We rent out satellite tracking stations that travel in vans and are set up outdoors by two people who may never have seen one before. We need an elevation-over-azimuth antenna positioner on a folding ground stand, with its controller built in.

1. Volume: 100 a year.
2. Antennas: dishes 0.9 to 1.2 m across, up to 45.4 kg. The centre of mass lies up to 100 mm in front of the mounting face, and the rim at least 170 mm in front of it.
3. Azimuth: ±240°, 15°/s, 67.8 N m. Elevation: ±95° from zenith, 8°/s, 54.2 N m.
4. The beam is about 2° wide, so free play must stay under 0.2° on each axis. Read position to 0.01°.
5. If power fails or the site's stop button is pressed, the antenna stays where it is. A software fault must not drive it past its travel.
6. One network cable brings data and power: 54 V, 95 W at most.
7. Five lines run from the base to the antenna through all travel: two type N coaxial, two ten-core, one network.
8. Antenna brackets use 1/4-20 screws on rectangles of 74, 220 and 296 by 204 mm and 296 by 144 mm, or on a pair 124 mm apart. The head must also fit our masts: four M8 threads on a 120.65 mm square.
9. Mounting face below 1.2 m with the dish looking up; feet within a 1.7 m circle, held by our 10 mm pegs.
10. The stand folds without tools into 400 × 400 × 750 mm. Its locking parts cannot get lost.
11. At most 100 kg with everything the heaviest antenna needs; no single lift over 55 kg.
12. Works in rain, from −23 to 60 °C.
13. Boards and lines can be changed without soldering.

The maker should be a general machine builder with milling, turning, sheet metal, welding and printing, and suppliers for castings, mouldings, gears, grinding, coating and electronics.

---

**What the antenna asks of the axes**

1. **Balance the dish.** I put the mounting face 181 mm from the elevation axis, so the heaviest antenna acts at 281 mm: 45.4 × 9.81 × 0.281 = 125 N m. A drive could carry that alone, but a 135 N m drive would have only 10 N m left for wind. Six steel weights of 4.5 kg, three on each arm at 305 mm, give back 81 N m and leave about 44. Two are fitted and four travel loose. Rows of M10 holes at 25.4 mm pitch let the crew match lighter dishes. Two dowels hang each weight while its bolts go in.

2. **Set the axis height by the dish rim.** The elevation axis is 852 mm above ground. With a 1.2 m dish 5° below the horizon, the lower rim is at 852 − 351 sin 5° − 600 cos 5° = 224 mm. The brace below it tops out at 166 mm. A lower axis would save little and cost this gap.

**A stand that resists tipping and still folds**

3. **Four legs, not three.** With foot pivots on a 603 mm radius, the tipping line of four legs is 426 mm from the centre; with three it is 302 mm. Three legs would need an 852 mm radius to match, which breaks the 1.7 m circle. The price is that four feet can rock on uneven ground.

4. **Braced square tube.** Each leg is 38.1 mm tube with 3 mm wall, held by a 45° brace. If two opposite feet carry all 134 kg, each takes 660 N. That bends the leg by 660 × 0.221 = 146 N m at the brace pin. The slot that admits the brace and the pin hole leave a section modulus of about 2,400 mm³, so the stress is about 61 MPa, well inside the 240 MPa at which 6061-T6 yields.

5. **Pins that stay with the stand.** Detent pins on lanyards lock the braces. Folded, each brace slides into its leg, and the lower pin locks it there. The foot plates have 12 mm peg holes. Four ratchet clamping levers hold the head, because bolts would need a hex key and the base's corners have no room for a knob that grips. Pulled with 100 N at 50 mm, each lever presses with about 3,100 N. At a friction of 0.15 the four hold 4 × 3,100 × 0.15 × 0.085 = 158 N m against the azimuth drive's 80. The housing's floor lies 72 mm above the base's flange, and a lever with its stud is 78 mm high, so it comes free of the column but can't leave the base.

**Turning 480° with five lines inside**

6. **A cable wrap, not a slip ring.** A slip ring would need two radio-frequency channels and some forty contacts, all for continuous rotation that nobody asks for. Flat cables and thin coaxes form one band that rises through the azimuth spindle and coils in a cup like a clock spring. It allows 535°; the stops allow 485°.

7. **Bores set the shaft sizes.** The band is 17 × 5.2 mm, and its 10 mm plugs must pass beside it, which takes 2 × (2.6 + 10) = 25.2 mm with the band in the middle. The elevation shaft's bore is 30 mm. The spindle's is 34 mm, because it also holds a cable sleeve with a 28 mm bore. Two 30212 taper roller bearings carry the housing, set so that their lines of pressure spread to about 50 mm. The 125 N m then loads each by about 2.5 kN, which is light for a 60 mm bore. A ground spacer sets their preload.

8. **A stop that lets the axis pass a full turn.** A fixed pin and block cannot allow 485°. A pin in the wheel therefore pushes a loose ring, which moves 73° each way before its dog meets a block. Elevation needs only the pin and two blocks.

**Torque from 95 watts**

9. **Spur gears and brakes, not worms.** Azimuth delivers 67.8 N m × 0.262 rad/s = 18 W. The motor takes 24 V × 1.5 A = 36 W for that. A worm that loses half would double it to 72 W and leave only 23 of the 95 W for elevation and electronics. I use a planetary gearmotor and a 20:120 spur stage of module 1.5 on each axis.
   - Azimuth: 12 N m × 6 = 72 N m at 15 rpm / 6 = 15°/s. The current limit allows about 80.
   - Elevation: 22.5 × 6 = 135 N m at 8°/s.
   - Teeth: 135 / 0.09 = 1,500 N on a 16 mm face, about 195 MPa at the pinion root. Hence 42CrMo4. The flank pressure has still to be worked out; it may call for hardening.

10. **Hold without power.** Spur gears can be driven backwards, so each motor has a spring-applied 0.06 N m brake. Through 2,250:1 it holds 135 N m in elevation, more than the unweighted antenna's 125. Through 1,200:1 it holds 72 N m in azimuth. In elevation that is only 8% over, too little for a dish that could drop on the crew. That brake needs the usual factor of two, 2 × 125 / 2,250 = 0.11 N m. It could then put 0.11 × 2,250 / 6 = 41 N m on a gearbox made for 30, so a stronger gearbox must come with it; room and power must be checked for both.

11. **Limits that need no software.** Each switch blocks its own direction in hardware, 0.5° past the azimuth range and 0.25° past the elevation range. The blocks follow at 2.5° and 1.25°. Two stop loops cut motor power and drop the brakes.

**A dry housing that opens**

12. **Plates and a rolled cover.** A cast housing would need patterns and would still be machined at every seat. At 100 a year, a 19 mm floor, two 19 mm side plates and a 10 mm rolled cover need only drilling jigs. Lip seals, O-rings and foam gaskets close them, and two membrane vents let them breathe.

13. **One bearing locates, one floats.** The elevation shaft runs in two 6009 bearings 212 mm apart. Steel and aluminium differ by about 0.05 mm over 40 K, and the right bearing has 0.5 mm of float.

14. **Both boards behind the front panel.** They come straight out through its opening. Every line ends in a push-in plug, and only headers with the same pin-out share a number of ways.

**Making**

- Column, legs, braces: sawn 6061 tube, then milled. Standard sizes need no die.
- Floor, base, mounts, stop blocks: milled 6061. Gear centres and dowels are cut in one holding.
- Side plates, arms, rails: laser-cut blanks, milled from both sides.
- Panel, lids, foot plates: laser-cut 5052 sheet.
- Spindle and shaft: turned 303 stainless, with ground bearing seats. The azimuth seal runs on the spindle's foot, which must not rust.
- Wheels and pinions: turned, broached, hobbed.
- Cable sleeve and cup: PA12 powder, because of the curved channel and spout.
- Bought: gearmotors, 17-bit ring encoders, switches, bearings, seals, sockets, pins.

**Assembly and service**

1. Build the column, rails, legs and braces.
2. Screw the spindle to the base, plug in the bench-made harness, close the lid, clamp the base down with its levers.
3. Lower the floor with boss, bearing, seal and stops over the spindle. Add spacer, upper bearing, wheel, nut and encoder.
4. Fit the azimuth drive, lay the band in its cup at mid-travel, fit the board tray.
5. Add the left plate with shaft and elevation drive. Lead the harness through the shaft.
6. Fit cover, right plate, boards, panel, hubs, arms, payload plate and weights.

For service, the panel opens on boards and fuse. With the arms level and the right plate slackened, the cover lifts off both drives.

**Check against the brief**

The model below still lacks the stronger brake with its gearbox, an azimuth bearing fit that holds at 60 °C, the payload plate's cut-back edge and proof against wind; all four hold up its release.

1. Volume: met; no piece needs a mould or a die. Not costed.
2. Antenna: met with six weights; the rim clears the brace by about 57 mm vertically at 95° and 37 mm at the stop.
3. Azimuth range and speed: met. Its torque is 72 N m before seal and bearing losses, a thin margin: to be tested. Elevation range, speed and torque: met, as six weights leave 135 − 44 = 91 N m for the 54.2 asked.
4. Play: 0.1 mm at 90 mm radius is 0.064°, plus 12 arcmin / 6 = 0.033°, so 0.097° before key fits, centre tolerance and heat: to be worked out, then tested. Reading: 360° / 2¹⁷ = 0.003° a step; accuracy to be tested.
5. Holding and limits: met by calculation in still air, except for the elevation brake's margin; stopping from full speed to be tested.
6. Power: motors and brakes take 82 W at their limits. Losses and logic bring this to an estimated 94 W, with almost nothing spare: to be tested. What the stronger brake adds must come off the elevation motor's current limit, which has torque to spare.
7. Lines: travel met; flex life to be tested.
8. Interfaces: met, with 1/4-20 holes on all four rectangles and 124 mm apart, and M8 levers on a 120.65 mm square.
9. Face at 1,033 mm, feet within 1,465 mm, 12 mm peg holes: met.
10. Folded stand about 335 × 335 × 661 mm, pins on lanyards: met. Folding without tools: met, as the head comes off by its four trapped levers; their hold against the azimuth drive's 80 N m must be tested. The braces themselves come off for a moment before they slide into the legs; whether that is allowed must be asked of the buyer. Set-up by two newcomers is to be tried.
11. Mass: 71 kg with two weights, 89 with six, 93 with the six spare foot plates as well; the head alone is about 45 kg, but 54 with its two fitted weights. Neither limit is shown yet: the stronger brake, its gearbox and the long weight bolts come on top. Both must be added up again and weighed; without a clear margin under 55 kg, the weights must come off before the lift.
12. Rain and temperature: to be tested. At 60 °C the aluminium boss outgrows the azimuth bearing cups by about 0.05 mm, more than their press fit of 0.04, so fit and preload must be reworked first.
13. No soldering: met, but a new harness means taking the head off the stand and opening the housing.

Weak spots: the legs don't adjust, so the crew must pack the feet level. Loose packing can slip and let 134 kg tip, so six spare foot plates come with the stand, and the pegs pin them under the feet. Three under each of two neighbouring feet make up 18 mm in 853, or 1.2°; steeper ground is not covered, and the buyer has yet to say how steep the sites are. How high a stack the pegs hold must be tested. The payload plate clears the vents on the housing by 4 mm at the end of elevation travel and by only 1 mm at the stop. Tolerances could use that up, so the plate's edge must be cut back before release. Wind has no rating yet. A gust could tip the dish onto someone, so the speed that tips the pegged stand or turns a brake must be worked out, with ballast filled on site or stronger brakes to suit.

design.py (build123d, millimetres) builds the pieces and their assembly, and ends with product, the parts list, where each made piece names the folder of its shop programs. Its other words: bodies: what moves as one, the first standing still; joins: how the copies of a body hold; joints: a tree, each at 0 in the pose drawn; stops: copies that meet at the end of a range; couples: gears, screws, belts and cables; followers: pushed along until they touch; cables: drawn only; order: each copy with the way it comes from, and how far; show: about six seconds of the product at work; pushed: stays until it is moved on; carries: the load of its use; yearly: how many are made in a year; spec: the ratings, loads, sizes and flows of such a product; drives: what moves each axis; tools: tool points with their payload. Part 1 of 4:

FILE: design.py
"""Elevation-over-azimuth antenna positioner on a folding four-leg stand."""
import math
from collections import namedtuple

from build123d import *


# ---------------------------------------------------------------- holes and fits
PITCH = {3: 0.5, 4: 0.7, 5: 0.8, 6: 1, 6.35: 1.27, 8: 1.25, 10: 1.5}  # 6.35 is 1/4-20 UNC
CORE = {3: 2.5, 4: 3.3, 5: 4.2, 6: 5, 6.35: 5.1, 8: 6.8, 10: 8.5}
CLEAR = {3: 3.4, 4: 4.5, 5: 5.5, 6: 6.6, 8: 9, 10: 11}
COUNTERBORE = {4: 7.5, 5: 9.5, 6: 11}
SINK_RATIO = 2.24  # ISO 10642 head over thread
DRILL_POINT = 140
RUN_OUT = 2.5  # pitches drilled below a blind thread
LEAD = 0.5  # lead-in on spigots, bores and shaft ends
EDGE_BREAK, MOUTH_BREAK = 0.3, 0.2  # on the milled edges and the mouths of holes that a hand meets
FIT = 0.02  # interference of a press fit, and play of a slip fit
PILOT_PLAY = 0.06
DOWEL_D, DOWEL_L, DOWEL_DEEP = 6, 16, 9

Tap = namedtuple("Tap", "m depth blind", defaults=[True])
Sunk = namedtuple("Sunk", "m sink depth")
Gland = namedtuple("Gland", "size floor z width")  # O-ring (bore, cord), and its groove: diameter, middle, width

# ---------------------------------------------------------------- stand
FOOT_T, FOOT_R = 6, 603
FOOT_CORNERS = [(-82, 150, 12), (-10, 150, 20), (140, 0, 25)]  # one half: x, y, radius
STAKE_D, STAKE_HOLES = 12, [(97, 0), *[(x, s * y) for x, y in ((39, 61), (-20, 122), (-51, 62)) for s in (1, -1)]]
FOOT_SCREWS, FOOT_TAP = [-15, 15], Tap(5, 10, False)
# Six further foot plates are supplied loose, to pack the feet level; the same pegs pin them
CLEVIS_L, CLEVIS_W, CLEVIS_BASE, CLEVIS_SHOULDER, CLEVIS_GAP, CLEVIS_NOSE = 46, 32, 10, 15, 12.4, 10
PIVOT_Z, PIVOT_D, PIVOT_L, PIVOT_TAP = 29, 6, 16, Tap(5, 9.8, False)
LUG_L, LUG_W, LUG_BASE, LUG_TONGUE, LUG_NOSE, LUG_ROOT = 50, 30, 5, 12, 9, 19
LUG_SCREWS, LUG_TAP = [-18, 18], Tap(5, 12, False)
LEG_SIZE, LEG_WALL, LEG_Z = 38.1, 3, 63.5  # 1 1/2 inch square tube
HINGE_R, HINGE_HOLE, LEG_L = 104, 8.2, 524
LEG_NOSE, LEG_ROOT_CUT, LEG_TIP_CUT, LEG_CUT_DEEP = (20, 24), 21, 472, 4
STOW_HOLE = (490, 2.5)
LEG_SLOT, LEG_SLOT_W = (234, 322), 25.7
LEG_ANCHOR, ANCHOR_ACCESS, LANYARD_TAP = 239, 10, Tap(3, 8)
SPACER_D, SPACER_PLAY = 28, 0.4  # the spacers fill the leg beside the rail, but for the play that the raw tube needs; the hinge bolt draws the walls in on them, and its lock nut is set to a stiff swing
BRACE_SIZE, BRACE_WALL, BRACE_ANGLE = 25.4, 3, 45  # 1 inch square tube
BRACE_LOW_R, BRACE_TOP_R, BRACE_FORK, PIN_HOLE = 382, 79, 23, 8.2
BRACE_L = (BRACE_LOW_R - BRACE_TOP_R) / math.cos(math.radians(BRACE_ANGLE))
BRACE_TOP_Z = LEG_Z + BRACE_L * math.sin(math.radians(BRACE_ANGLE))
# To fold the stand, each brace is unpinned and slid into its leg from the tip, low end first and bush crosswise; the lower pin then locks it through leg and bush
BUSH_AT, BUSH_M, BUSH_PITCH, BUSH_HOLE, BUSH_L, BUSH_FLANGE = 250, 16, 1.5, 16.5, 29, 2.5  # 31.5 overall, in the leg's 32.1
BUSH_OUT, BUSH_IN = [(BUSH_M, -BUSH_L, -3, 0.8), (13.6, -3, 0), (24, 0, BUSH_FLANGE, 1)], [(10, -BUSH_L, BUSH_FLANGE)]
STRAP_AT, STRAP_W, STRAP_T, STRAP_LAP = 282, 20, 2, 8
COLUMN_D, COLUMN_WALL, COLUMN_FLAT = 114.3, 10, 56.3  # 4 1/2 inch tube
COLUMN_FOOT, COLUMN_TOP = 31, 602
END_SIZE, END_T, END_CORNER, END_RECESS, END_BORE = 146, 12, 12, 2, 80
END_SCREW_R, END_SUNK, COLUMN_END_TAP = (COLUMN_D - COLUMN_WALL) / 2, Sunk(5, 5.5, END_T), Tap(5, 14)
COLUMN_Z = COLUMN_FOOT + END_T - END_RECESS
COLUMN_L = COLUMN_TOP - COLUMN_FOOT - 2 * (END_T - END_RECESS)
BASE_BOLT_PITCH, BASE_BOLT_TAP = 120.65, Tap(8, END_T, False)
RAIL_T, RAIL_R, RAIL_GAP, RAIL_LUG, RAIL_BRACE_LUG, RAIL_FILLET = 19.2, 80, 0.5, 14, 10, 5
RAIL_SCREWS, RAIL_SUNK, COLUMN_TAP = [112 + 154 * k for k in range(4)], Sunk(6, 7, RAIL_R - COLUMN_FLAT), Tap(6, COLUMN_WALL, False)
RAIL_STOW = (HINGE_R - STOW_HOLE[1], LEG_Z + STOW_HOLE[0])  # takes the tip of the folded leg
RAIL_ANCHOR = (70, 461)

# ---------------------------------------------------------------- base
BASE_H, BASE_FLANGE, BASE_BLOCK, BASE_NOTCH, BASE_NOTCH_R = 63, 12, 136, 18, 10
BASE_ROOM, BASE_ROOM_R, BASE_ROOM_H, BASE_SEAT = 104, 24, 46, 5
BASE_SPACER, LEVER_STUD, LEVER_HUB, LEVER_ARM = (8.4, 16, 12), 35, (18, 43), (63, 9, 10)  # stud and hub are 78 high, and the floor lies 72 over the flange: a lever comes free of the column, but stays in the base
LID_SIZE, LID_R, LID_T, LID_SUNK, LID_SCREW, LID_TAP = 116, 10, 3, 0.5, 51, Tap(3, 7.5)
BED_W = 4  # of the gaskets under lid and panel
GASKET_T, GASKET_FITTED, COVER_GAP = 1.5, 1, 0.3  # closed-cell foam, squeezed by a third when its cover seats on metal
PORT_Z = 29
RJ_PORTS, RJ_HOLE, RJ_FLANGE, RJ_SCREW_PITCH, RJ_TAP = [-32, 8], 22, 32, 25, Tap(3, 8)
Port = namedtuple("Port", "m pitch core")
COAX_PORT, SIGNAL_PORT, DATA_PORT = Port(15.875, 1.058, 15), Port(16, 1.5, 14.5), Port(20, 1.5, 18.5)  # 5/8-24 UNEF, M16, M20
PORT_PITCH, PORT_TAP_DEEP, PORT_TAIL = 28, 11, 8
Plug = namedtuple("Plug", "d nose key")  # every socket takes its line by a push-in plug at the rear, so nothing is soldered in place
LINE_PLUG, COAX_PLUG, REAR_PLUG_L, REAR_NOSE_L = Plug(10, 7, 1.5), Plug(7, 4, 0), 16, 4

# ---------------------------------------------------------------- housing
HOUSING_R, WRAP_T, WRAP_W, PLATE_T = 146, 10, 235, 19
FLOOR_Z, AXIS_Z = 705, 852  # top of the floor; elevation axis
WALL_H = AXIS_Z - FLOOR_Z
SIDE_X = WRAP_W / 2
EDGE = 0.8
RIM_R, RIM_STEP, RIM_PITCH = HOUSING_R - WRAP_T / 2, 22.5, 55.5
RIM_HOLES = [(RIM_R * math.cos(math.radians(RIM_STEP * k)), RIM_R * math.sin(math.radians(RIM_STEP * k))) for k in range(9)] + [(s * RIM_R, -RIM_PITCH * k) for s in (1, -1) for k in (1, 2)]
RIM_SUNK, RIM_TAP = Sunk(4, 4.5, PLATE_T), Tap(4, 12.5)
FLOOR_SCREWS, FLOOR_SCREW_Z, FLOOR_SUNK, FLOOR_TAP = [52 * (k - 2.5) for k in range(6)], -12.5, Sunk(5, 5.5, PLATE_T), Tap(5, 14)
FLOOR_DOWELS, FLOOR_DOWEL_Z, DOWEL_SLOT_L = [-104, 104], -PLATE_T / 2, 7  # a hole and a slot in each side plate
SIDE_POCKETS, SIDE_POCKET_DEEP, SIDE_POCKET_R = [(0, -112, 250, 52), (0, 102, 136, 34)], 11, 12  # x, y, width, height
GASKET_LIP, GASKET_LAND, STRIP_W = 1.5, 4.5, 6  # metal beside the flat gaskets' beds
EARTH_AT, EARTH_TAP = (-98, 0), Tap(6, 11)
PANEL_W, PANEL_H, PANEL_R, PANEL_T, PANEL_Z, PANEL_LEDGE = 202, 120, 20, 2.5, 784, 12
PANEL_SCREWS = [(41 * k, s * 55) for k in range(-2, 3) for s in (1, -1)] + [(s * 95.5, 41 * k) for k in range(-1, 2) for s in (1, -1)]
PANEL_TAP = Tap(3, 4.5)  # blind, and outside the gasket
LAMPS, LAMP_D, WINDOW_AT, WINDOW_PORT = [(-53, -37), (-35, -37)], 5, (80, 20), Port(16, 1, 15)  # a plug closes the port for an optional serial socket
VENTS, VENT_SEAT_D, VENT_SUNK = [(-62, -68), (62, -68)], 13, 3  # the payload plate passes over them
VENT_TAP = Tap(6, WRAP_T - VENT_SUNK, False)
ANTENNA_D, ANTENNA_H, ANTENNA_STUD, ANTENNA_PORT, ANTENNA_SEAT_D, ANTENNA_SUNK = 30, 6, 6, Port(10, 1, 9), 32, 1  # faces up from the crown, 11 under the payload plate

# ---------------------------------------------------------------- spur stage, the same on both axes; z runs from the inner face of the plate that carries it
MODULE, PRESSURE_ANGLE, BACKLASH, WHEEL_TEETH, PINION_TEETH = 1.5, 20, 0.05, 120, 20
CENTRES = MODULE * (WHEEL_TEETH + PINION_TEETH) / 2
WHEEL_BORE, WHEEL_HUB, WHEEL_Z, WHEEL_TOP, TEETH_Z, TEETH_TOP = 55, 72, 31, 52, 33, 49
WHEEL_D, WHEEL_RIM, WHEEL_WEB_TOP, WHEEL_HOLE_D, WHEEL_HOLE_R = MODULE * (WHEEL_TEETH + 2), 166, 43, 34, 60
WHEEL_OUT, WHEEL_IN = [(WHEEL_HUB, WHEEL_Z, TEETH_Z), (WHEEL_D, TEETH_Z, TEETH_TOP), (WHEEL_HUB, TEETH_TOP, WHEEL_TOP)], [(WHEEL_BORE, WHEEL_Z, WHEEL_TOP)]
TRIP_R, TRIP_D, TRIP_L = 72, 10, (24, 40)
Key = namedtuple("Key", "w h l shaft hub")  # DIN 6885: width, height, length, depth in the shaft and in the hub
KEY, MOTOR_KEY = Key(8, 7, 20, 4, 3.3), Key(4, 4, 20, 2.5, 1.8)
WHEEL_KEY_Z = (WHEEL_Z + WHEEL_TOP) / 2 + 0.5
NUT_D, NUT_H, NUT_PITCH = 75, 13, 2
MOUNT_H, MOUNT_TOP, MOUNT_LEG, MOUNT_W, MOUNT_R = 66, 9, (-15, 23), 88, 6
MOUNT_GAP, MOUNT_NOSE, MOUNT_NOSE_W, MOUNT_BACK = 60, -55, 42, 28
MOUNT_SCREWS, MOUNT_DOWELS = [(x, y) for x in (-8, 16) for y in (37, -37)], [(4, 37), (4, -37)]
MOUNT_SUNK, MOUNT_TAP = Sunk(5, 55, MOUNT_H), Tap(5, 11.5)
MOTOR_D, MOTOR_GEARBOX, MOTOR_CAN_D, MOTOR_CAN, MOTOR_CAP_D, MOTOR_CAP = 56, 62, 52, 80, 42, 24  # brake and encoder lie under the cap
MOTOR_SHAFT, MOTOR_SHAFT_L, MOTOR_BOSS, MOTOR_BOSS_H, MOTOR_PCD, MOTOR_TAP_DEEP, MOTOR_KEY_AT = 12, 32, 32, 4, 44, 10, 17
MOTOR_PLUG_ANGLES = [270, 90]
STEADY_D, STEADY_BORE, STEADY_W, STEADY_RELIEF = 32, 20, 7, (27, 1.5)  # bearing 6804; the pinion's journal slides in, so that a drive lifts out whole
PINION_D, PINION_TOP, PINION_SET_Z = MODULE * (PINION_TEETH + 2), 61, 54
PINION_OUT = [(STEADY_BORE - FIT / 2, -STEADY_W, 0), (23.5, 0, TEETH_Z - 1), (PINION_D, TEETH_Z - 1, TEETH_TOP + 1), (24, TEETH_TOP + 1, PINION_TOP)]
PINION_IN = [(16.5, -STEADY_W, WHEEL_Z), (MOTOR_SHAFT + FIT, WHEEL_Z, PINION_TOP)]
RING_D, RING_BORE, RING_HUB, RING_W, RING_H, RING_SET_Z, AIR_GAP = 81.5, 50, 64, 10, 18, 14, 0.25
READER_SIZE, READER_SCREW_R, READER_SCREW_Y, READER_SEAT, READER_TAP = (25, 35, 10), 58, 14, 6.8, Tap(3, MOUNT_TOP, False)
STOP_W, STOP_L, STOP_H, STOP_WALL, STOP_FOOT, STOP_R, STOP_HEEL_R = 26, 36, 30, 10, 10, 2, 6
STOP_SCREWS, STOP_DOWELS, STOP_TAP = [(-7, -18), (7, -18)], [(-6, -29), (6, -29)], Tap(5, 11.5)  # the dowels take the push, and the screws stand close behind the struck wall
SWITCH_PORT, SWITCH_Z, SWITCH_L, SWITCH_NUT = Port(8, 0.75, 7.3), 22, 28, (11, 2.5)  # each switch is screwed in until it trips at its angle, and locked
PLUNGER_D, PLUNGER_FREE, PLUNGER_TRIP, PLUNGER_STROKE = 3.5, 5.5, 0.3, 5

# ---------------------------------------------------------------- azimuth axis
AZIMUTH_RANGE, AZIMUTH_MOTOR = 240, 51
AZIMUTH_TRIP, AZIMUTH_OVERRUN = 0.5, 2.5  # degrees past the range to switch and stop; from full speed the brake alone needs 1.3
TAPER_BORE, TAPER_D, TAPER_T, TAPER_CONE, TAPER_CUP = 60, 110, 23.75, 22, 19  # 30212; the cups turn and are pressed in, the cones stand and slide on
LOWER_CONE_Z, BOSS_Z, BOSS_TOP, NECK_D, NECK_SEAL_W = -24, -38, 32, 132, 12
SPINDLE_Z = COLUMN_TOP + BASE_H - BASE_SEAT - FLOOR_Z
SPINDLE_FOOT, SPINDLE_BORE, SPINDLE_TOP = 90, 34, 85
SPINDLE_OUT = [(SPINDLE_FOOT, SPINDLE_Z, -25.5, 1), (72, -25.5, LOWER_CONE_Z), (TAPER_BORE - FIT / 2, LOWER_CONE_Z, WHEEL_Z - 1), (WHEEL_BORE - FIT, WHEEL_Z - 1, MOUNT_H, 1.3), (RING_BORE - FIT, MOUNT_H, SPINDLE_TOP)]
SPINDLE_IN = [(SPINDLE_BORE, SPINDLE_Z, SPINDLE_TOP, 1.5)]
PRELOAD_Z = LOWER_CONE_Z + TAPER_CONE
PRELOAD_L = WHEEL_Z - TAPER_CONE - PRELOAD_Z  # ground to suit the bearings; the nut clamps wheel, cones and spacer solid
PRELOAD_OUT, PRELOAD_IN = [(70, 0, PRELOAD_L)], [(TAPER_BORE + 0.2, 0, PRELOAD_L)]
SPINDLE_SCREW_R, SPINDLE_TAP = 36, Tap(8, 13.5)
SPINDLE_RING, NECK_RING = Gland((87, 1.5), 87.7, SPINDLE_Z + 3, 2), Gland((128, 2), 128.9, -6, 2.65)
BOSS_FLANGE, BOSS_FLANGE_T, BOSS_SCREW_R, BOSS_TAP = 164, 8, 74, Tap(6, 14)
DOG_Z, DOG_T, DOG_SEAT, DOG_D, DOG_W, DOG_R, DOG_REACH, DOG_ROOT = 16, 16, 120, 132, 16, 96, 99, 3.5
BOSS_OUT = [(NECK_D - PILOT_PLAY, BOSS_Z, 0), (BOSS_FLANGE, 0, BOSS_FLANGE_T), (128, BOSS_FLANGE_T, DOG_Z), (DOG_SEAT, DOG_Z, BOSS_TOP + 0.5)]
BOSS_IN = [(TAPER_D - 2 * FIT, BOSS_Z, LOWER_CONE_Z + TAPER_T, 1), (100, LOWER_CONE_Z + TAPER_T, WHEEL_Z - TAPER_T), (TAPER_D - 2 * FIT, WHEEL_Z - TAPER_T, BOSS_TOP + 0.5, 1)]
DOG_AT, DOG_TRAVEL = 270, AZIMUTH_RANGE - 180 + math.degrees(math.asin((DOG_W + TRIP_D) / 2 / TRIP_R)) + AZIMUTH_OVERRUN  # the lost motion each way that lets the axis pass a full turn

# ---------------------------------------------------------------- cable wrap
# All seven lines are high-flex flat cables and thin coaxes, laid loosely together as one band. It comes up the spindle without twist and lies in the cup like a clock spring:
BAND_W, BAND_T, BAND_GRIP = 17, 5.2, 4.8  # every slot that holds the band pinches it
COIL_CORE, COIL_ROOM, COIL_WALL, COIL_H, COIL_TURNS, COIL_EXIT = 49.5, 130, 2, 19.5, 3.25, 270  # turns at mid-travel
COIL_HOLE, COIL_SPOUT, COIL_ARM, COIL_LID_T, COIL_NOTCH = COIL_CORE + 2, (8, 28), 5, 2, (-30, 92)  # the lid's notch clears the elevation encoder
PILLAR_R, PILLAR_ANGLES, PILLAR_HEX, PILLAR_STUD, PILLAR_BOSS, PILLAR_TAP = 108, [90, 240, 325], 8, 8, 13, Tap(5, 10)
SLEEVE_BEND, SLEEVE_SCREWS, SLEEVE_TAP = 11, [(0, 21), (0, -21)], Tap(3, 7.5)
SLEEVE_OUT, SLEEVE_IN = [(SPINDLE_BORE - 0.5, -15, 0), (COIL_CORE, 0, COIL_H)], [(28, -15, COIL_H, 1.5)]
COIL_INNER, COIL_OUTER, COIL_START = (COIL_CORE + BAND_T) / 2, (COIL_ROOM - BAND_GRIP) / 2, (COIL_EXIT - 360 * COIL_TURNS) % 360  # the band's middle at its two ends

# ---------------------------------------------------------------- elevation axis
TILT, ELEVATION_RANGE, PAYLOAD_KG = 30, 95, 45.4
ELEVATION_TRIP, ELEVATION_OVERRUN = 0.25, 1.25  # degrees past the range to switch and stop; from full speed the brake alone needs 0.7
BALL_BORE, BALL_D, BALL_W, BALL_SIZE, BALL_X = 45, 75, 16, 8.7, 98  # 6009-2RS, and its inner face
BALL_FLOAT = 0.5  # both outer rings slide into their seats (H7); the right one floats, and the left one locates the cradle, clamped between a shim and the cap
SHIM_BORE, RETAINER_D, RETAINER_BORE, RETAINER_T, RETAINER_SCREW_R, RETAINER_TAP = 60, 102, 68, 3, 45, Tap(4, 9)
HUB_SHOULDER, SHAFT_BORE, END_KEY_X = 140, 30, 127
SHAFT_X = HUB_SHOULDER - 0.5  # the end ring clamps hub and bearing, not the shaft's end
SHAFT_OUT = [(BALL_BORE + FIT / 2, SIDE_X - SHAFT_X, SIDE_X - BALL_X), (53, SIDE_X - BALL_X, 22), (64, 22, WHEEL_Z), (WHEEL_BORE - FIT, WHEEL_Z, MOUNT_H, 1.3),
             (RING_BORE - FIT, MOUNT_H, SIDE_X + BALL_X), (BALL_BORE + FIT / 2, SIDE_X + BALL_X, SIDE_X + SHAFT_X)]
SHAFT_IN = [(SHAFT_BORE, SIDE_X - SHAFT_X, SIDE_X + SHAFT_X)]
SHAFT_WINDOW, SHAFT_WINDOW_W, SHAFT_WINDOW_R, SHAFT_WINDOW_FLARE = (6, 62), 24, 8, 5
SHAFT_SCREW_R, SHAFT_TAP = 18.75, Tap(4, 10)
END_RING_T = 4
END_RING_OUT, END_RING_IN = [(56, 0, END_RING_T)], [(SHAFT_BORE, 0, END_RING_T)]
OUTER_X = SIDE_X + PLATE_T
CARRIER_D, CARRIER_T, CARRIER_SPIGOT, CARRIER_SCREW_R, CARRIER_TAP = 172, 5, 104, 72, Tap(5, 13.5)
HUB_NOSE, HUB_SEAL_D, HUB_SEAL_W, CARRIER_RING = 70, 90, 10, Gland((100, 2), 100.9, -6, 2.65)
CARRIER_OUT = [(CARRIER_SPIGOT - PILOT_PLAY, BALL_X - OUTER_X, 0), (CARRIER_D, 0, CARRIER_T, 1)]
CARRIER_SHOULDER = BALL_X + BALL_W + BALL_FLOAT - OUTER_X
CARRIER_IN = [(BALL_D + FIT, BALL_X - OUTER_X, CARRIER_SHOULDER), (68, CARRIER_SHOULDER, -18.5), (80, -18.5, CARRIER_T - HUB_SEAL_W), (HUB_SEAL_D, CARRIER_T - HUB_SEAL_W, CARRIER_T, 1)]

# ---------------------------------------------------------------- cradle
ARM_X, ARM_T, ARM_W, ARM_TAIL, ARM_HEAD_W, ARM_TOP, ARM_FLARE, ARM_CORNER = 174.5, 19, 152.4, 355.6, 254, 172, (66, 154), 5
ARM_BORE, ARM_POCKET, ARM_POCKET_DEEP, ARM_POCKET_R = 74, ((49, 68), (92, 147)), 15, 8.5
HUB_X, HUB_D, HUB_ROOM, HUB_END, HUB_SCREW_R = BALL_X + BALL_W, 116, 58, 180, 48  # behind the arm
HUB_OUT = [(56, HUB_X, HUB_X + 5), (HUB_NOSE, HUB_X + 5, 144, 1.5), (HUB_D, 144, ARM_X), (ARM_BORE - PILOT_PLAY, ARM_X, HUB_END, 0.3)]
HUB_BED_D, HUB_BED = 71.5, HUB_END - GASKET_FITTED
HUB_IN = [(BALL_BORE + 2 * FIT, HUB_X, HUB_SHOULDER), (HUB_ROOM, HUB_SHOULDER, HUB_BED, 0.2), (HUB_BED_D, HUB_BED, HUB_END, 0.1)]
HUB_SUNK, HUB_TAP, HUB_DOWEL = Sunk(6, 6.5, ARM_T), Tap(6, 15), (0, HUB_SCREW_R)
ROW_X, ROW_DOWEL_X, ROW_START, ROW_PITCH, ROW_COUNT, ROW_TAP = 50.8, 40, -152.4, 25.4, 8, Tap(10, ARM_T, False)
ROW_HOLES = [(s * ROW_X, ROW_START - ROW_PITCH * k) for s in (1, -1) for k in range(ROW_COUNT)]
ROW_DOWELS = [(s * ROW_DOWEL_X, ROW_START - ROW_PITCH * k) for s in (1, -1) for k in range(1, ROW_COUNT - 1)]
ROW_DOWEL_HOLE, WEIGHT_DOWEL_L, WEIGHT_DOWEL_PROUD = (6.3, 16), 30, 14  # loose, and long enough to cock: the dowels hang a weight while its bolts go in
SPARE_HOLES, SPARE_TAP = [*[(s * x, y) for s in (1, -1) for x, y in ((28, 162), (84, 162), (87, 112), (29, -77))], (-58, -43), (57, -95), (57, -110)], Tap(5, 10)
SADDLE_AT, SADDLE_SIZE, TETHER_AT, ANCHOR_TAP = (0, -72), (14, 26, 8), (-42, 24), Tap(4, 10)
TABLE_Z, TABLE_T, TABLE_EDGE, TABLE_REBATE = 162, 19, 2, ARM_T + 0.2
TABLE_SCREWS, TABLE_SUNK, TABLE_TAP = [56 * k for k in range(-2, 3)], Sunk(6, 6, TABLE_T), Tap(6, 15)
TABLE_POCKETS, TABLE_POCKET, TABLE_POCKET_DEEP, TABLE_POCKET_R = [-85, 85], (92, 172), 12, 10
PAYLOAD_HOLES = [(s * x, t * y) for s in (1, -1) for t in (1, -1) for x, y in ((37, 102), (110, 102), (148, 102), (148, 72))] + [(0, 62), (0, -62)]
PAYLOAD_TAP = Tap(6.35, TABLE_T, False)  # 1/4-20 UNC payload face
PAYLOAD_BORES, PAYLOAD_BORE_D = [(s * 18, t * 80) for s in (1, -1) for t in (1, -1)], 13
OUTLET_T, OUTLET_R, OUTLET_START, OUTLET_SCREW_R, OUTLET_TAP = 5, 22, 18, 33, Tap(3, 8.5)
OUTLET_PORTS, OUTLET_ANGLES = [DATA_PORT, SIGNAL_PORT, SIGNAL_PORT, COAX_PORT, COAX_PORT], [0, 78, -78, 144.5, -144.5]  # 4.5 between all coupling rings, of 28, 18.5 and 21
# Each weight's outer face has the arm's dowel holes, so three stack on an arm and the six balance 81 N m. Four further weights and bolts M10 x 90 and M10 x 130 are supplied loose
WEIGHT_SIZE, WEIGHT_EDGE, WEIGHT_AT = (ARM_W, 101.6, 38.1), 1, ROW_START - ROW_PITCH * (ROW_COUNT - 2)  # 10 lb of steel
WEIGHT_HOLES, WEIGHT_EYE_TAP = [(-ROW_X, -ROW_PITCH), (ROW_X, ROW_PITCH), (-ROW_X, ROW_PITCH), (ROW_X, -ROW_PITCH)], Tap(8, 14)

# ---------------------------------------------------------------- boards and their tray
TRAY_W, TRAY_H, TRAY_T, TRAY_Y, TRAY_FOOT, TRAY_BEND, TRAY_R = 190, 145, 2, -101, 30, 2, 5
TRAY_SCREWS, TRAY_TAP = [(x, -123) for x in (-80, 0, 80)], Tap(4, 10)
DRIVE, CONTROL = "Drive board", "Control board"  # side by side they lie wholly inside the panel's opening, and come straight out through it
BOARD_W, BOARD_X = {DRIVE: 100, CONTROL: 72}, {DRIVE: -37, CONTROL: 51}
BOARD_H, BOARD_T, BOARD_R, BOARD_HOLE, BOARD_INSET, BOARD_SCREW_Y = 92, 1.6, 3, 3.2, 5, 33
BOARD_HOLES = {name: [(0, BOARD_SCREW_Y)] + [(s * (wide / 2 - BOARD_INSET), y) for s in (1, -1) for y in (BOARD_SCREW_Y, BOARD_INSET - BOARD_H / 2)] for name, wide in BOARD_W.items()}
STANDOFF_D, STANDOFF_L, CLINCH_D = 4.2, 6, 6.4
CLIP_AT, CLIP_SCREW = (40, 839), 17
ANTENNA_SOCKET = (31, 8)  # U.FL, on the control board
HEADER_PITCH, HEADER_DEEP, HEADER_SHIFT, HEADER_H, PLUG_SEAT, PLUG_H = 2.5, 5.75, -0.5, 7, 1.5, 9.8  # JST XH, top entry
HEADER_ROW, LINK_INSET, DRIVE_LINK_Y, DATA_LINK_Y = 41.5, 5, 11, -20
WAYS = {4: "Four-way", 5: "Five-way", 6: "Six-way", 8: "Eight-way", 9: "Nine-way", 10: "Ten-way", 12: "Twelve-way"}
Header = namedtuple("Header", "board ref ways x y angle", defaults=[HEADER_ROW, 0])
HEADERS = {  # only headers with the same pin-out have the same number of ways, so no lead fits where it does harm
    "supply": Header(DRIVE, "J1", 9, 13.25), "stop loops": Header(DRIVE, "J2", 5, 34.25), "azimuth motor": Header(DRIVE, "J3", 8, -12), "elevation motor": Header(DRIVE, "J4", 8, -36),
    "drive link": Header(DRIVE, "J5", 12, BOARD_W[DRIVE] / 2 - LINK_INSET, DRIVE_LINK_Y, 90), "data link": Header(DRIVE, "J6", 10, BOARD_W[DRIVE] / 2 - LINK_INSET, DATA_LINK_Y, 90),
    "drive link end": Header(CONTROL, "J1", 12, LINK_INSET - BOARD_W[CONTROL] / 2, DRIVE_LINK_Y, 90), "data link end": Header(CONTROL, "J2", 10, LINK_INSET - BOARD_W[CONTROL] / 2, DATA_LINK_Y, 90),
    "elevation encoder": Header(CONTROL, "J3", 6, -10), "azimuth encoder": Header(CONTROL, "J4", 6, 10), "azimuth limits": Header(CONTROL, "J5", 4, 27), "elevation limits": Header(CONTROL, "J6", 4, -27)}

# ---------------------------------------------------------------- cables, and the slit rubber bushes that keep their pull off the plugs
NETWORK_T, TEN_CORE_T, RIBBON_T = 1.9, 1.3, 1.5  # flat cables; the first two are 6 and 12.7 wide
COAX_D, STOP_LEAD_D, MOTOR_LEAD_D, SENSOR_LEAD_D, SWITCH_LEAD_D, ANTENNA_LEAD_D, LANYARD_D = 2.5, 2.5, 4.5, 4, 2.5, 1.1, 1.5
Strand = namedtuple("Strand", "d across out")  # a line's place in the band
PAYLOAD_LINES = [Strand(NETWORK_T, -5.5, 1.3), Strand(TEN_CORE_T, 2, -0.65), Strand(TEN_CORE_T, 2, -1.95), Strand(COAX_D, -1.25, 1.3), Strand(COAX_D, -7, -1.3)]
SUPPLY_LINE, STOP_LINE = Strand(NETWORK_T, 5.5, 1.3), Strand(STOP_LEAD_D, 1.25, 1.3)
GRIP_T, GRIP_SQUEEZE, GRIP_SLIT, SHAFT_BUSH_X = 6, 0.8, 1, 68

UP = (Align.CENTER, Align.CENTER, Align.MIN)
DOWN = (Align.CENTER, Align.CENTER, Align.MAX)


# ================================================================ features
def polar(radius, angle):
    return radius * math.cos(math.radians(angle)), radius * math.sin(math.radians(angle))


def ring_of(radius, count, start=0):
    return [polar(radius, start + 360 * k / count) for k in range(count)]


def square_of(pitch):
    return [(s * pitch / 2, t * pitch / 2) for s, t in ((1, 1), (-1, 1), (-1, -1), (1, -1))]


def about(centre, angle, points):
    """Points of a part that stands at centre and is turned by angle."""
    c, s = polar(1, angle)
    return [(centre[0] + c * x - s * y, centre[1] + s * x + c * y) for x, y in points]


def over(points, z):
    """Places on a face that looks up."""
    return [Pos(x, y, z) for x, y in points]


def under(points, z):
    """Places on a face that looks down."""
    return [Pos(x, y, z) * Rot(180, 0, 0) for x, y in points]


def facing(point, normal):
    return Location(Plane(origin=point, z_dir=normal))


def point_of(d):
    """Length of a drill's point."""
    return d / 2 / math.tan(math.radians(DRILL_POINT / 2))


def drilled_depth(tap):
    return round(tap.depth + RUN_OUT * PITCH[tap.m], 1)


class SteppedHole(BasePartObject):
    """A hole from its (diameter, depth) corners, sunk into the face at each place."""

    def __init__(self, *corners):
        points = [(0, 0, 0), *[(d / 2, 0, -depth) for d, depth in corners]] + [(0, 0, -corners[-1][1])] * (corners[-1][0] > 0)
        super().__init__(Solid.revolve(Face(Wire.make_polygon(points)), 360, Axis.Z), mode=Mode.SUBTRACT)


def through_hole(d, depth):
    SteppedHole((d, 0), (d, depth))


def blind_hole(d, depth):
    SteppedHole((d, 0), (d, depth), (0, depth + point_of(d)))


def tapped_hole(tap):
    core, deep = CORE[tap.m], drilled_depth(tap)
    SteppedHole((tap.m, 0), (tap.m, tap.depth), *[(core, tap.depth), (core, deep), (0, deep + point_of(core))] * tap.blind)


def counterbored_hole(sunk):
    SteppedHole((COUNTERBORE[sunk.m], 0), (COUNTERBORE[sunk.m], sunk.sink), (CLEAR[sunk.m], sunk.sink), (CLEAR[sunk.m], sunk.depth))


def countersunk_hole(m, depth):
    SteppedHole((SINK_RATIO * m, 0), (CLEAR[m], (SINK_RATIO * m - CLEAR[m]) / 2), (CLEAR[m], depth))


def dowel_hole(d):
    core, deep = round(d) - 0.2, DOWEL_DEEP + 0.6
    SteppedHole((d, 0), (d, DOWEL_DEEP), (core, DOWEL_DEEP), (core, deep), (0, deep + point_of(core)))


def led_in_bore(d, depth, *floor):
    SteppedHole((d + 2 * LEAD, 0), (d, LEAD), (d, depth), *floor)


def mouths(part, axis, places):
    """The edges in which the holes at these places, seen along the axis, meet the part's two outermost faces."""
    ends = part.faces().filter_by(axis).sort_by(axis)
    rims = (ends[0].inner_wires() + ends[-1].inner_wires()).edges().filter_by(GeomType.CIRCLE)
    return [rim for rim in rims if any((rim.arc_center - Vector(*place)).cross(axis.direction).length < FIT for place in places)]


def contour(steps, inside=False):
    """(radius, z) corners along the steps (diameter, from, to, chamfer) of a turned face; every outer corner has its lead-in."""
    way, points = (-1 if inside else 1), []
    for k, (d, start, end, *own) in enumerate(steps):
        for z, other, into in ((start, k - 1, 1), (end, k + 1, -1)):
            rise = way * (d - steps[other][0]) / 2 if 0 <= other < len(steps) else math.inf
            lead = min(own[0] if own else LEAD, rise)
            points += [(d / 2 - way * lead, z), (d / 2, z + into * lead)][::into] if rise > 0 else [(d / 2, z)]
    return [p for k, p in enumerate(points) if k == 0 or math.dist(p, points[k - 1]) > 1e-6]


def half_section(outside, inside=None):
    core = contour(inside, True) if inside else [(0, outside[0][1]), (0, outside[-1][2])]
    with BuildSketch(Plane.XZ) as section:
        Polygon(*contour(outside), *core[::-1], align=None)
    return section.sketch


def gland_section(gland):
    with BuildSketch(Plane.XZ) as section:
        with Locations((gland.floor / 2, gland.z)):
            Rectangle(gland.size[1], gland.width, align=(Align.MIN, Align.CENTER))
    return section.sketch


def rounded_outline(corners):
    """A face from its corners (x, y, radius)."""
    with BuildSketch() as outline:
        area = sum(a[0] * b[1] - b[0] * a[1] for a, b in zip(corners, corners[1:] + corners[:1]))
        Polygon(*[c[:2] for c in corners][::1 if area > 0 else -1], align=None)
        for x, y, radius in corners:
            if radius:
                fillet(outline.vertices().sort_by_distance((x, y, 0))[0], radius)
    return outline.sketch


def rounded_box(x, y, width, height, radius):
    with BuildSketch() as outline:
        with Locations((x, y)):
            RectangleRounded(width, height, radius)
    return outline.sketch


def mirrored_in_y(corners):
    return corners + [(-x, y, r) for x, y, r in corners[::-1] if x]


def mirrored_in_x(corners):
    return corners + [(x, -y, r) for x, y, r in corners[::-1] if y]


def peaked(half, shoulder, centre, nose):
    """The peak (x, y, radius) of a gable from (+-half, shoulder) that passes round a nose circle at (0, centre)."""
    rise = abs(centre - shoulder)
    slope = math.atan2(rise, half) + math.asin(nose / math.hypot(half, rise))
    return 0, shoulder + math.copysign(half * math.tan(slope), centre - shoulder), nose


def tooth_gaps(teeth, z):
    """The gaps of an involute gear that has a tooth on +X."""
    pitch, angle = MODULE * teeth / 2, math.radians(PRESSURE_ANGLE)
    base, root, tip = pitch * math.cos(angle), pitch - 1.25 * MODULE, pitch + 1.1 * MODULE
    involute = lambda a: math.tan(a) - a
    half = lambda r: math.degrees((math.pi * MODULE / 2 + BACKLASH) / (2 * pitch) - involute(angle) + involute(math.acos(min(base / r, 1))))
    start = max(base, root + 0.3 * MODULE)
    floor = half(start) - math.degrees(0.2 * MODULE / root)
    with BuildSketch() as gap:
        with BuildLine():
            for s in (1, -1):
                ThreePointArc(*[polar(r, s * half(r)) for r in (start, pitch, tip)])
                ThreePointArc(polar(root, s * floor), polar(root + 0.15 * MODULE, s * (half(start) - 0.2 * (half(start) - floor))), polar(start, s * half(start)))
            Line(polar(tip, half(tip)), polar(tip, -half(tip)))
            Line(polar(root, floor), polar(root, -floor))
        make_face()
    return [Pos(0, 0, z) * Rot(0, 0, 360 * (k + 0.5) / teeth) * gap.face() for k in range(teeth)]


def keyseat(key, d, z):
    """A closed keyway in a shaft, on +X."""
    with BuildSketch(Plane.YZ.offset(d / 2 - key.shaft)) as seat:
        with Locations((0, z)):
            SlotOverall(key.l + 0.2, key.w, rotation=90)
    return seat.sketch


def keyway(key, d, z):
    """The section of a hub's keyway, on +X."""
    with BuildSketch(Plane.XY.offset(z)) as way:
        Rectangle(d / 2 + key.hub, key.w, align=(Align.MIN, Align.CENTER))
    return way.sketch


# ================================================================ stand
def foot_outline():
    return rounded_outline(mirrored_in_x(FOOT_CORNERS))


def make_foot_plate():
    with BuildPart() as plate:
        extrude(foot_outline(), amount=FOOT_T)
        with Locations(*over(STAKE_HOLES, FOOT_T)):
            through_hole(STAKE_D, FOOT_T)
        with Locations(*under([(x, 0) for x in FOOT_SCREWS], 0)):
            countersunk_hole(FOOT_TAP.m, FOOT_T)
    return plate.part


CLEVIS_PIVOT = PIVOT_Z - FOOT_T
CLEVIS_SINK = CLEVIS_W / 2 + CLEVIS_GAP / 2 - PIVOT_L


def clevis_outline():
    return rounded_outline(mirrored_in_y([(CLEVIS_L / 2, 0, 1), (CLEVIS_L / 2, CLEVIS_SHOULDER, 4), peaked(CLEVIS_L / 2, CLEVIS_SHOULDER, CLEVIS_PIVOT, CLEVIS_NOSE)]))


def make_foot_clevis():
    with BuildPart() as clevis:
        extrude(clevis_outline(), amount=CLEVIS_W / 2, both=True)
        with Locations((0, CLEVIS_BASE, 0)):
            Box(2 * CLEVIS_L, CLEVIS_L, CLEVIS_GAP, align=(Align.CENTER, Align.MIN, Align.CENTER), mode=Mode.SUBTRACT)
        with Locations((0, CLEVIS_PIVOT, CLEVIS_W / 2)):
            SteppedHole((COUNTERBORE[6], 0), (COUNTERBORE[6], CLEVIS_SINK), (PIVOT_D + FIT, CLEVIS_SINK), (PIVOT_D + FIT, CLEVIS_W / 2))
        with Locations((0, CLEVIS_PIVOT, -CLEVIS_GAP / 2)):
            tapped_hole(PIVOT_TAP)
        with Locations(*[facing((x, 0, 0), (0, -1, 0)) for x in FOOT_SCREWS]):
            tapped_hole(FOOT_TAP)
    return clevis.part


LUG_TOP = LEG_Z - LEG_SIZE / 2 - PIVOT_Z


def lug_outline():
    seat = LUG_TOP - LUG_BASE
    return rounded_outline(mirrored_in_y([(LUG_L / 2, LUG_TOP, 0), (LUG_L / 2, seat, 0), (LUG_ROOT, seat, 5), peaked(LUG_ROOT, seat, 0, LUG_NOSE)]))


def make_foot_lug():
    with BuildPart() as lug:
        extrude(lug_outline(), amount=LUG_TONGUE / 2, both=True)
        with Locations((0, LUG_TOP - LUG_BASE / 2, 0)):
            Box(LUG_L, LUG_BASE, LUG_W)
        Hole((PIVOT_D + 0.1) / 2)
        with Locations(*[facing((x, LUG_TOP, 0), (0, 1, 0)) for x in LUG_SCREWS]):
            tapped_hole(LUG_TAP)
    return lug.part


def leg_nose():
    half = LEG_SIZE / 2
    return [(LEG_L - LEAD, -half), (LEG_L, LEAD - half), (LEG_L, half - LEG_CUT_DEEP - LEG_NOSE[1]), (LEG_L - LEG_NOSE[0], half - LEG_CUT_DEEP)]


def leg_outline():
    half = LEG_SIZE / 2
    with BuildSketch() as outline:
        Polygon((0, -half), *leg_nose(), (LEG_L - LEG_NOSE[0], half), (0, half), align=None)
        Circle(half)
        with Locations((LEG_ROOT_CUT - LEG_SIZE, half), (LEG_TIP_CUT + LEG_SIZE, half)):
            Rectangle(2 * LEG_SIZE, 2 * LEG_CUT_DEEP, mode=Mode.SUBTRACT)  # the top is cut back at both ends to pass the rail's lugs
    return outline.sketch


def leg_slot():
    return rounded_box(sum(LEG_SLOT) / 2, 0, LEG_SLOT[1] - LEG_SLOT[0], LEG_SLOT_W, 4.5)


LEG_HOLES = [((0, 0), HINGE_HOLE), ((BRACE_LOW_R - HINGE_R, 0), PIN_HOLE), (STOW_HOLE, PIN_HOLE)]


def make_leg():
    half = LEG_SIZE / 2
    with BuildPart() as leg:
        extrude(leg_outline(), amount=half, both=True)
        chamfer(leg.edges().filter_by(Axis.Z, reverse=True), EDGE_BREAK)
        Box(4 * LEG_L, LEG_SIZE - 2 * LEG_WALL, LEG_SIZE - 2 * LEG_WALL, mode=Mode.SUBTRACT)
        extrude(Plane.XZ.offset(-half) * leg_slot(), amount=LEG_WALL, mode=Mode.SUBTRACT)
        top = leg.faces().sort_by(Axis.Y)[-1]
        lands = leg.edges().filter_by(Axis.X).filter_by_position(Axis.Y, half - LEG_CUT_DEEP - FIT, half - LEG_CUT_DEEP + FIT).group_by(lambda edge: round(abs(edge.center().Z), 2))[0]
        lip = leg.edges().filter_by(Axis.Z).sort_by_distance((LEG_L, LEG_WALL - half, 0))[:1]
        chamfer(top.outer_wire().edges().filter_by(Axis.Z) + top.inner_wires().edges() + lands + lip, EDGE_BREAK)
        for at, d in LEG_HOLES:
            with Locations(at):
                Hole(d / 2)
        with Locations((LEG_ANCHOR, 0, half)):
            through_hole(LANYARD_TAP.m, LEG_WALL)
        with Locations(*under([(LEG_ANCHOR, 0)], -half)):
            through_hole(ANCHOR_ACCESS, LEG_WALL)
        with Locations(*[facing((FOOT_R - HINGE_R + x, -half, 0), (0, -1, 0)) for x in LUG_SCREWS]):
            through_hole(CLEAR[LUG_TAP.m], LEG_WALL)
        chamfer(mouths(leg, Axis.Z, [at for at, _ in LEG_HOLES] + [(LEG_ANCHOR, 0)]), MOUTH_BREAK)
    return leg.part


SPACER_OUT = [(SPACER_D, 0, (LEG_SIZE - 2 * LEG_WALL - RAIL_T - SPACER_PLAY) / 2)]
SPACER_IN = [(HINGE_HOLE, *SPACER_OUT[0][1:])]


def make_hinge_spacer():
    with BuildPart() as spacer:
        revolve(half_section(SPACER_OUT, SPACER_IN))
    return spacer.part


def brace_outline():
    with BuildSketch() as outline:
        with Locations((BRACE_L / 2, 0)):
            SlotCenterToCenter(BRACE_L, BRACE_SIZE)
    return outline.sketch


def brace_fork():
    return rounded_box(BRACE_L, 0, 2 * BRACE_FORK, BRACE_SIZE - 2 * BRACE_WALL, 6.5)


def make_brace():
    with BuildPart() as brace:
        extrude(brace_outline(), amount=BRACE_SIZE / 2, both=True)
        Box(4 * BRACE_L, BRACE_SIZE - 2 * BRACE_WALL, BRACE_SIZE - 2 * BRACE_WALL, mode=Mode.SUBTRACT)
        extrude(Plane.XZ * brace_fork(), amount=BRACE_SIZE, both=True, mode=Mode.SUBTRACT)
        with Locations((0, 0), (BRACE_L, 0)):
            Hole(PIN_HOLE / 2)
        with Locations(facing((BUSH_AT, BRACE_SIZE / 2, 0), (0, 1, 0))):
            through_hole(BUSH_HOLE, BRACE_SIZE)
    return brace.part


def make_stow_bush():
    with BuildPart() as bush:
        revolve(half_section(BUSH_OUT, BUSH_IN))
    return bush.part


END_SCREWS = ring_of(END_SCREW_R, 8, 22.5)


def make_column():
    with BuildPart() as column:
        with BuildSketch():
            Circle(COLUMN_D / 2)
            Rectangle(2 * COLUMN_FLAT, 2 * COLUMN_FLAT, mode=Mode.INTERSECT)  # a flat for each rail
            Circle(COLUMN_D / 2 - COLUMN_WALL, mode=Mode.SUBTRACT)
        extrude(amount=COLUMN_L)
        with Locations(*[facing((*polar(COLUMN_FLAT, a), z - COLUMN_Z), (*polar(1, a), 0)) for a in range(0, 360, 90) for z in RAIL_SCREWS]):
            tapped_hole(COLUMN_TAP)
        with Locations(*under(END_SCREWS, 0), *over(END_SCREWS, COLUMN_L)):
            tapped_hole(COLUMN_END_TAP)
    return column.part


def end_outline():
    return rounded_box(0, 0, END_SIZE, END_SIZE, END_CORNER)


END_RECESS_D = COLUMN_D + 0.5


def make_column_plate():
    with BuildPart() as plate:
        extrude(end_outline(), amount=END_T)
        chamfer(plate.edges().filter_by(Axis.Z, reverse=True), LEAD)
        with Locations((0, 0, END_T)):
            led_in_bore(END_RECESS_D, END_RECESS, (END_BORE, END_RECESS), (END_BORE, END_T))
        with Locations(*under(END_SCREWS, 0)):
            counterbored_hole(END_SUNK)
        with Locations(*under(square_of(BASE_BOLT_PITCH), 0)):
            tapped_hole(BASE_BOLT_TAP)
    return plate.part


def rail_outline():
    with BuildSketch() as outline:
        with Locations((COLUMN_FLAT, COLUMN_FOOT + END_T + RAIL_GAP)):
            Rectangle(RAIL_R - COLUMN_FLAT, COLUMN_TOP - COLUMN_FOOT - 2 * (END_T + RAIL_GAP), align=Align.MIN)
        for r, z in ((HINGE_R, LEG_Z), RAIL_STOW):
            with Locations((r, z)):
                Circle(RAIL_LUG)
                Rectangle(r - COLUMN_FLAT, 2 * RAIL_LUG, align=(Align.MAX, Align.CENTER))
        with Locations((BRACE_TOP_R, BRACE_TOP_Z)):
            Circle(RAIL_BRACE_LUG)
        fillet(outline.vertices().filter_by_position(Axis.X, RAIL_R - 0.1, RAIL_R + 0.1).sort_by(Axis.Y)[1:-1], RAIL_FILLET)
    return outline.sketch


RAIL_HOLES = [((HINGE_R, LEG_Z), HINGE_HOLE), ((BRACE_TOP_R, BRACE_TOP_Z), PIN_HOLE), (RAIL_STOW, PIN_HOLE)]
RAIL_OPEN_SCREWS = RAIL_SCREWS[:-1]  # the top one lies in the fillet of the stow lug


def make_rail():
    with BuildPart() as rail:
        extrude(rail_outline(), amount=RAIL_T / 2, both=True)
        chamfer(rail.edges().filter_by(Axis.Z, reverse=True), EDGE_BREAK)
        for at, d in RAIL_HOLES:
            with Locations(at):
                Hole(d / 2)
        with Locations((*RAIL_ANCHOR, RAIL_T / 2)):
            tapped_hole(LANYARD_TAP)
        with Locations(*[facing((RAIL_R, z, 0), (1, 0, 0)) for z in RAIL_SCREWS]):
            counterbored_hole(RAIL_SUNK)
            Cylinder(COUNTERBORE[RAIL_SUNK.m] / 2, RAIL_FILLET, align=UP, mode=Mode.SUBTRACT)
        with Locations(*[facing((RAIL_R, z, 0), (1, 0, 0)) for z in RAIL_OPEN_SCREWS]):
            SteppedHole((COUNTERBORE[RAIL_SUNK.m] + 2 * MOUTH_BREAK, 0), (COUNTERBORE[RAIL_SUNK.m], MOUTH_BREAK))
        chamfer(mouths(rail, Axis.Z, [at for at, _ in RAIL_HOLES]), MOUTH_BREAK)
    return rail.part


# ================================================================ base and azimuth axis
def base_block_outline():
    far, near = BASE_BLOCK / 2, BASE_BLOCK / 2 - BASE_NOTCH
    return rounded_outline([(*p, r) for a in range(0, 360, 90) for p, r in zip(about((0, 0), a, [(far, near), (near, near), (near, far)]), (2, BASE_NOTCH_R, 2))])


def lid_outline(gap=0):
    return rounded_box(0, 0, LID_SIZE + 2 * gap, LID_SIZE + 2 * gap, LID_R + gap)


def base_room_outline(more=0):
    return rounded_box(0, 0, BASE_ROOM + 2 * more, BASE_ROOM + 2 * more, BASE_ROOM_R + more)


LID_SCREWS, LID_SEAT = square_of(2 * LID_SCREW), LID_SUNK + LID_T
SPINDLE_SCREWS, SPINDLE_DOWEL = ring_of(SPINDLE_SCREW_R, 6), polar(SPINDLE_SCREW_R, 90)
BASE_WALL = (BASE_BLOCK - BASE_ROOM) / 2
RJ_PLACES = [Location(Plane((x, -BASE_BLOCK / 2, PORT_Z), (1, 0, 0), (0, -1, 0))) for x in RJ_PORTS]
COAX_PLACES = [facing((s * PORT_PITCH / 2, BASE_BLOCK / 2, PORT_Z), (0, 1, 0)) for s in (1, -1)]
SIGNAL_PLACES = [facing((s * BASE_BLOCK / 2, y, PORT_Z), (s, 0, 0)) for s, y in ((1, -PORT_PITCH / 2), (1, PORT_PITCH / 2), (-1, 0))]  # two payload lines, and the stop loop

def make_base():
    with BuildPart() as base:
        extrude(end_outline(), amount=BASE_FLANGE)
        extrude(base_block_outline(), amount=BASE_H)
        extrude(base_room_outline(), amount=BASE_ROOM_H, mode=Mode.SUBTRACT)
        extrude(lid_outline(COVER_GAP), amount=LID_SEAT, mode=Mode.SUBTRACT)
        extrude(base_room_outline(BED_W), amount=LID_SEAT + GASKET_FITTED, mode=Mode.SUBTRACT)
        with Locations((0, 0, BASE_H)):
            led_in_bore(SPINDLE_FOOT + PILOT_PLAY, BASE_SEAT, (SPINDLE_BORE, BASE_SEAT), (SPINDLE_BORE, BASE_H))
        with Locations(*over(SPINDLE_SCREWS, BASE_H)):
            through_hole(CLEAR[SPINDLE_TAP.m], BASE_H)
        with Locations((*SPINDLE_DOWEL, BASE_H)):
            through_hole(DOWEL_D + FIT, BASE_H)
        with Locations(*over(square_of(BASE_BOLT_PITCH), BASE_FLANGE)):
            through_hole(CLEAR[BASE_BOLT_TAP.m], BASE_FLANGE)
        with Locations(*under(LID_SCREWS, LID_SEAT)):
            tapped_hole(LID_TAP)
        with Locations(*RJ_PLACES):
            through_hole(RJ_HOLE, 2 * BASE_WALL)
            with Locations(*square_of(RJ_SCREW_PITCH)):
                tapped_hole(RJ_TAP)
        for places, port in ((COAX_PLACES, COAX_PORT), (SIGNAL_PLACES, SIGNAL_PORT)):
            with Locations(*places):
                SteppedHole((port.m, 0), (port.m, PORT_TAP_DEEP), (port.core, PORT_TAP_DEEP), (port.core, 2 * BASE_WALL))
    return base.part


def make_base_lid():
    with BuildPart() as lid:
        extrude(lid_outline(), amount=LID_T)
        with Locations(*under(LID_SCREWS, 0)):
            countersunk_hole(LID_TAP.m, LID_T)
    return lid.part


def make_base_gasket():
    with BuildPart() as gasket:
        extrude(base_room_outline(BED_W - COVER_GAP), amount=GASKET_T)
        extrude(base_room_outline(), amount=GASKET_T, mode=Mode.SUBTRACT)
    return gasket.part


def make_spindle():
    with BuildPart() as spindle:
        revolve(half_section(SPINDLE_OUT, SPINDLE_IN))
        revolve(gland_section(SPINDLE_RING), mode=Mode.SUBTRACT)
        extrude(keyseat(KEY, WHEEL_BORE, WHEEL_KEY_Z), amount=KEY.h, mode=Mode.SUBTRACT)
        with Locations(*under(about((0, 0), 90, SPINDLE_SCREWS), SPINDLE_Z)):
            tapped_hole(SPINDLE_TAP)
        with Locations(*under(about((0, 0), 90, [SPINDLE_DOWEL]), SPINDLE_Z)):
            dowel_hole(DOWEL_D - FIT)
        with Locations(*over(about((0, 0), 90, SLEEVE_SCREWS), SPINDLE_TOP)):
            tapped_hole(SLEEVE_TAP)
    return spindle.part


def make_preload_spacer():
    with BuildPart() as spacer:
        revolve(half_section(PRELOAD_OUT, PRELOAD_IN))
    return spacer.part


BOSS_SCREWS = ring_of(BOSS_SCREW_R, 8, 22.5)


def make_bearing_boss():
    with BuildPart() as boss:
        revolve(half_section(BOSS_OUT, BOSS_IN))
        revolve(gland_section(NECK_RING), mode=Mode.SUBTRACT)
        with Locations(*over(BOSS_SCREWS, BOSS_FLANGE_T)):
            through_hole(CLEAR[BOSS_TAP.m], BOSS_FLANGE_T)
    return boss.part


def dog_outline():
    with BuildSketch() as outline:
        Circle(DOG_D / 2)
        Rectangle(DOG_REACH, DOG_W, align=(Align.MIN, Align.CENTER))
        fillet(outline.vertices().filter_by_position(Axis.X, DOG_D / 2 - 2, DOG_D / 2), DOG_ROOT)
    return outline.sketch


DOG_BORE = DOG_SEAT + 0.3


def make_stop_ring():
    with BuildPart() as ring:
        extrude(dog_outline(), amount=DOG_T)
        with Locations((0, 0, DOG_T)):
            through_hole(DOG_BORE, DOG_T)
    return ring.part


def make_cable_sleeve():
    with BuildPart() as sleeve:
        revolve(half_section(SLEEVE_OUT, SLEEVE_IN))
        with BuildSketch(Plane.XY.offset(COIL_WALL)):  # the channel that leads the band from the bore onto the outside
            with Locations((COIL_INNER - SLEEVE_BEND, 0)):
                Circle(SLEEVE_BEND + BAND_GRIP / 2)
                Circle(SLEEVE_BEND - BAND_GRIP / 2, mode=Mode.SUBTRACT)
            Rectangle(2 * COIL_CORE, COIL_CORE, align=(Align.CENTER, Align.MIN), mode=Mode.SUBTRACT)
        extrude(amount=COIL_H, mode=Mode.SUBTRACT)
        with Locations(*over(SLEEVE_SCREWS, COIL_H)):
            through_hole(CLEAR[SLEEVE_TAP.m], COIL_H)
    return sleeve.part


PILLARS = [polar(PILLAR_R, a) for a in PILLAR_ANGLES]


def cup_outline(arm):
    with BuildSketch() as outline:
        Circle(COIL_ROOM / 2 + COIL_WALL)
        with Locations(*[Rot(0, 0, a) for a in PILLAR_ANGLES]):
            Rectangle(PILLAR_R, arm, align=(Align.MIN, Align.CENTER))
        with Locations(*PILLARS):
            Circle(PILLAR_BOSS / 2)
        Circle(COIL_HOLE / 2, mode=Mode.SUBTRACT)
        with Locations(*PILLARS):
            Circle(CLEAR[PILLAR_TAP.m] / 2, mode=Mode.SUBTRACT)
    return outline.sketch


def make_coil_cup():
    start, end = COIL_SPOUT
    with BuildPart() as cup:
        extrude(cup_outline(COIL_ARM), amount=COIL_H)
        with Locations((0, 0, COIL_H)):
            through_hole(COIL_ROOM, COIL_H - COIL_WALL)
        extrude(rounded_box((start + end) / 2, -COIL_OUTER, end - start, BAND_GRIP + 2 * COIL_WALL, 0.9), amount=COIL_H)  # the spout that holds the band's outer end
        with Locations((0, -COIL_OUTER, COIL_WALL)):
            Box(2 * end, BAND_GRIP, COIL_H, align=(Align.MIN, Align.CENTER, Align.MIN), mode=Mode.SUBTRACT)
    return cup.part


def make_coil_lid():
    edge, wide = COIL_NOTCH
    with BuildPart() as lid:
        extrude(cup_outline(PILLAR_BOSS), amount=COIL_LID_T)
        extrude(rounded_box(edge - wide / 2, 0, wide, wide, 5), amount=COIL_LID_T, mode=Mode.SUBTRACT)
    return lid.part


def slit_bush(bore):
    with BuildPart() as bush:
        Cylinder((bore + GRIP_SQUEEZE) / 2, GRIP_T, align=UP)
        extrude(rounded_box(0, 0, BAND_W, BAND_GRIP, 1), amount=GRIP_T, mode=Mode.SUBTRACT)
        Box(bore, GRIP_SLIT, GRIP_T, align=(Align.MIN, Align.CENTER, Align.MIN), mode=Mode.SUBTRACT)  # it opens round the finished harness, and shuts in the bore
    return bush.part


def make_base_bush():
    return slit_bush(SPINDLE_BORE)


# ================================================================ spur stage
WHEEL_HOLES, TRIP_AT = ring_of(WHEEL_HOLE_R, 6, 30), (-TRIP_R, 0)


def make_wheel():
    with BuildPart() as wheel:
        revolve(half_section(WHEEL_OUT, WHEEL_IN))
        with BuildSketch(Plane.XY.offset(WHEEL_WEB_TOP)):
            Circle(WHEEL_RIM / 2)
            Circle(WHEEL_HUB / 2, mode=Mode.SUBTRACT)
        extrude(amount=TEETH_TOP - WHEEL_WEB_TOP, mode=Mode.SUBTRACT)
        with Locations(*WHEEL_HOLES):
            Hole(WHEEL_HOLE_D / 2, 2 * WHEEL_TOP)
        with Locations(TRIP_AT):
            Hole((TRIP_D - FIT) / 2, 2 * WHEEL_TOP)
        extrude(keyway(KEY, WHEEL_BORE, WHEEL_Z), amount=WHEEL_TOP - WHEEL_Z, mode=Mode.SUBTRACT)
        extrude(tooth_gaps(WHEEL_TEETH, TEETH_Z), amount=TEETH_TOP - TEETH_Z, dir=(0, 0, 1), mode=Mode.SUBTRACT)
    return wheel.part
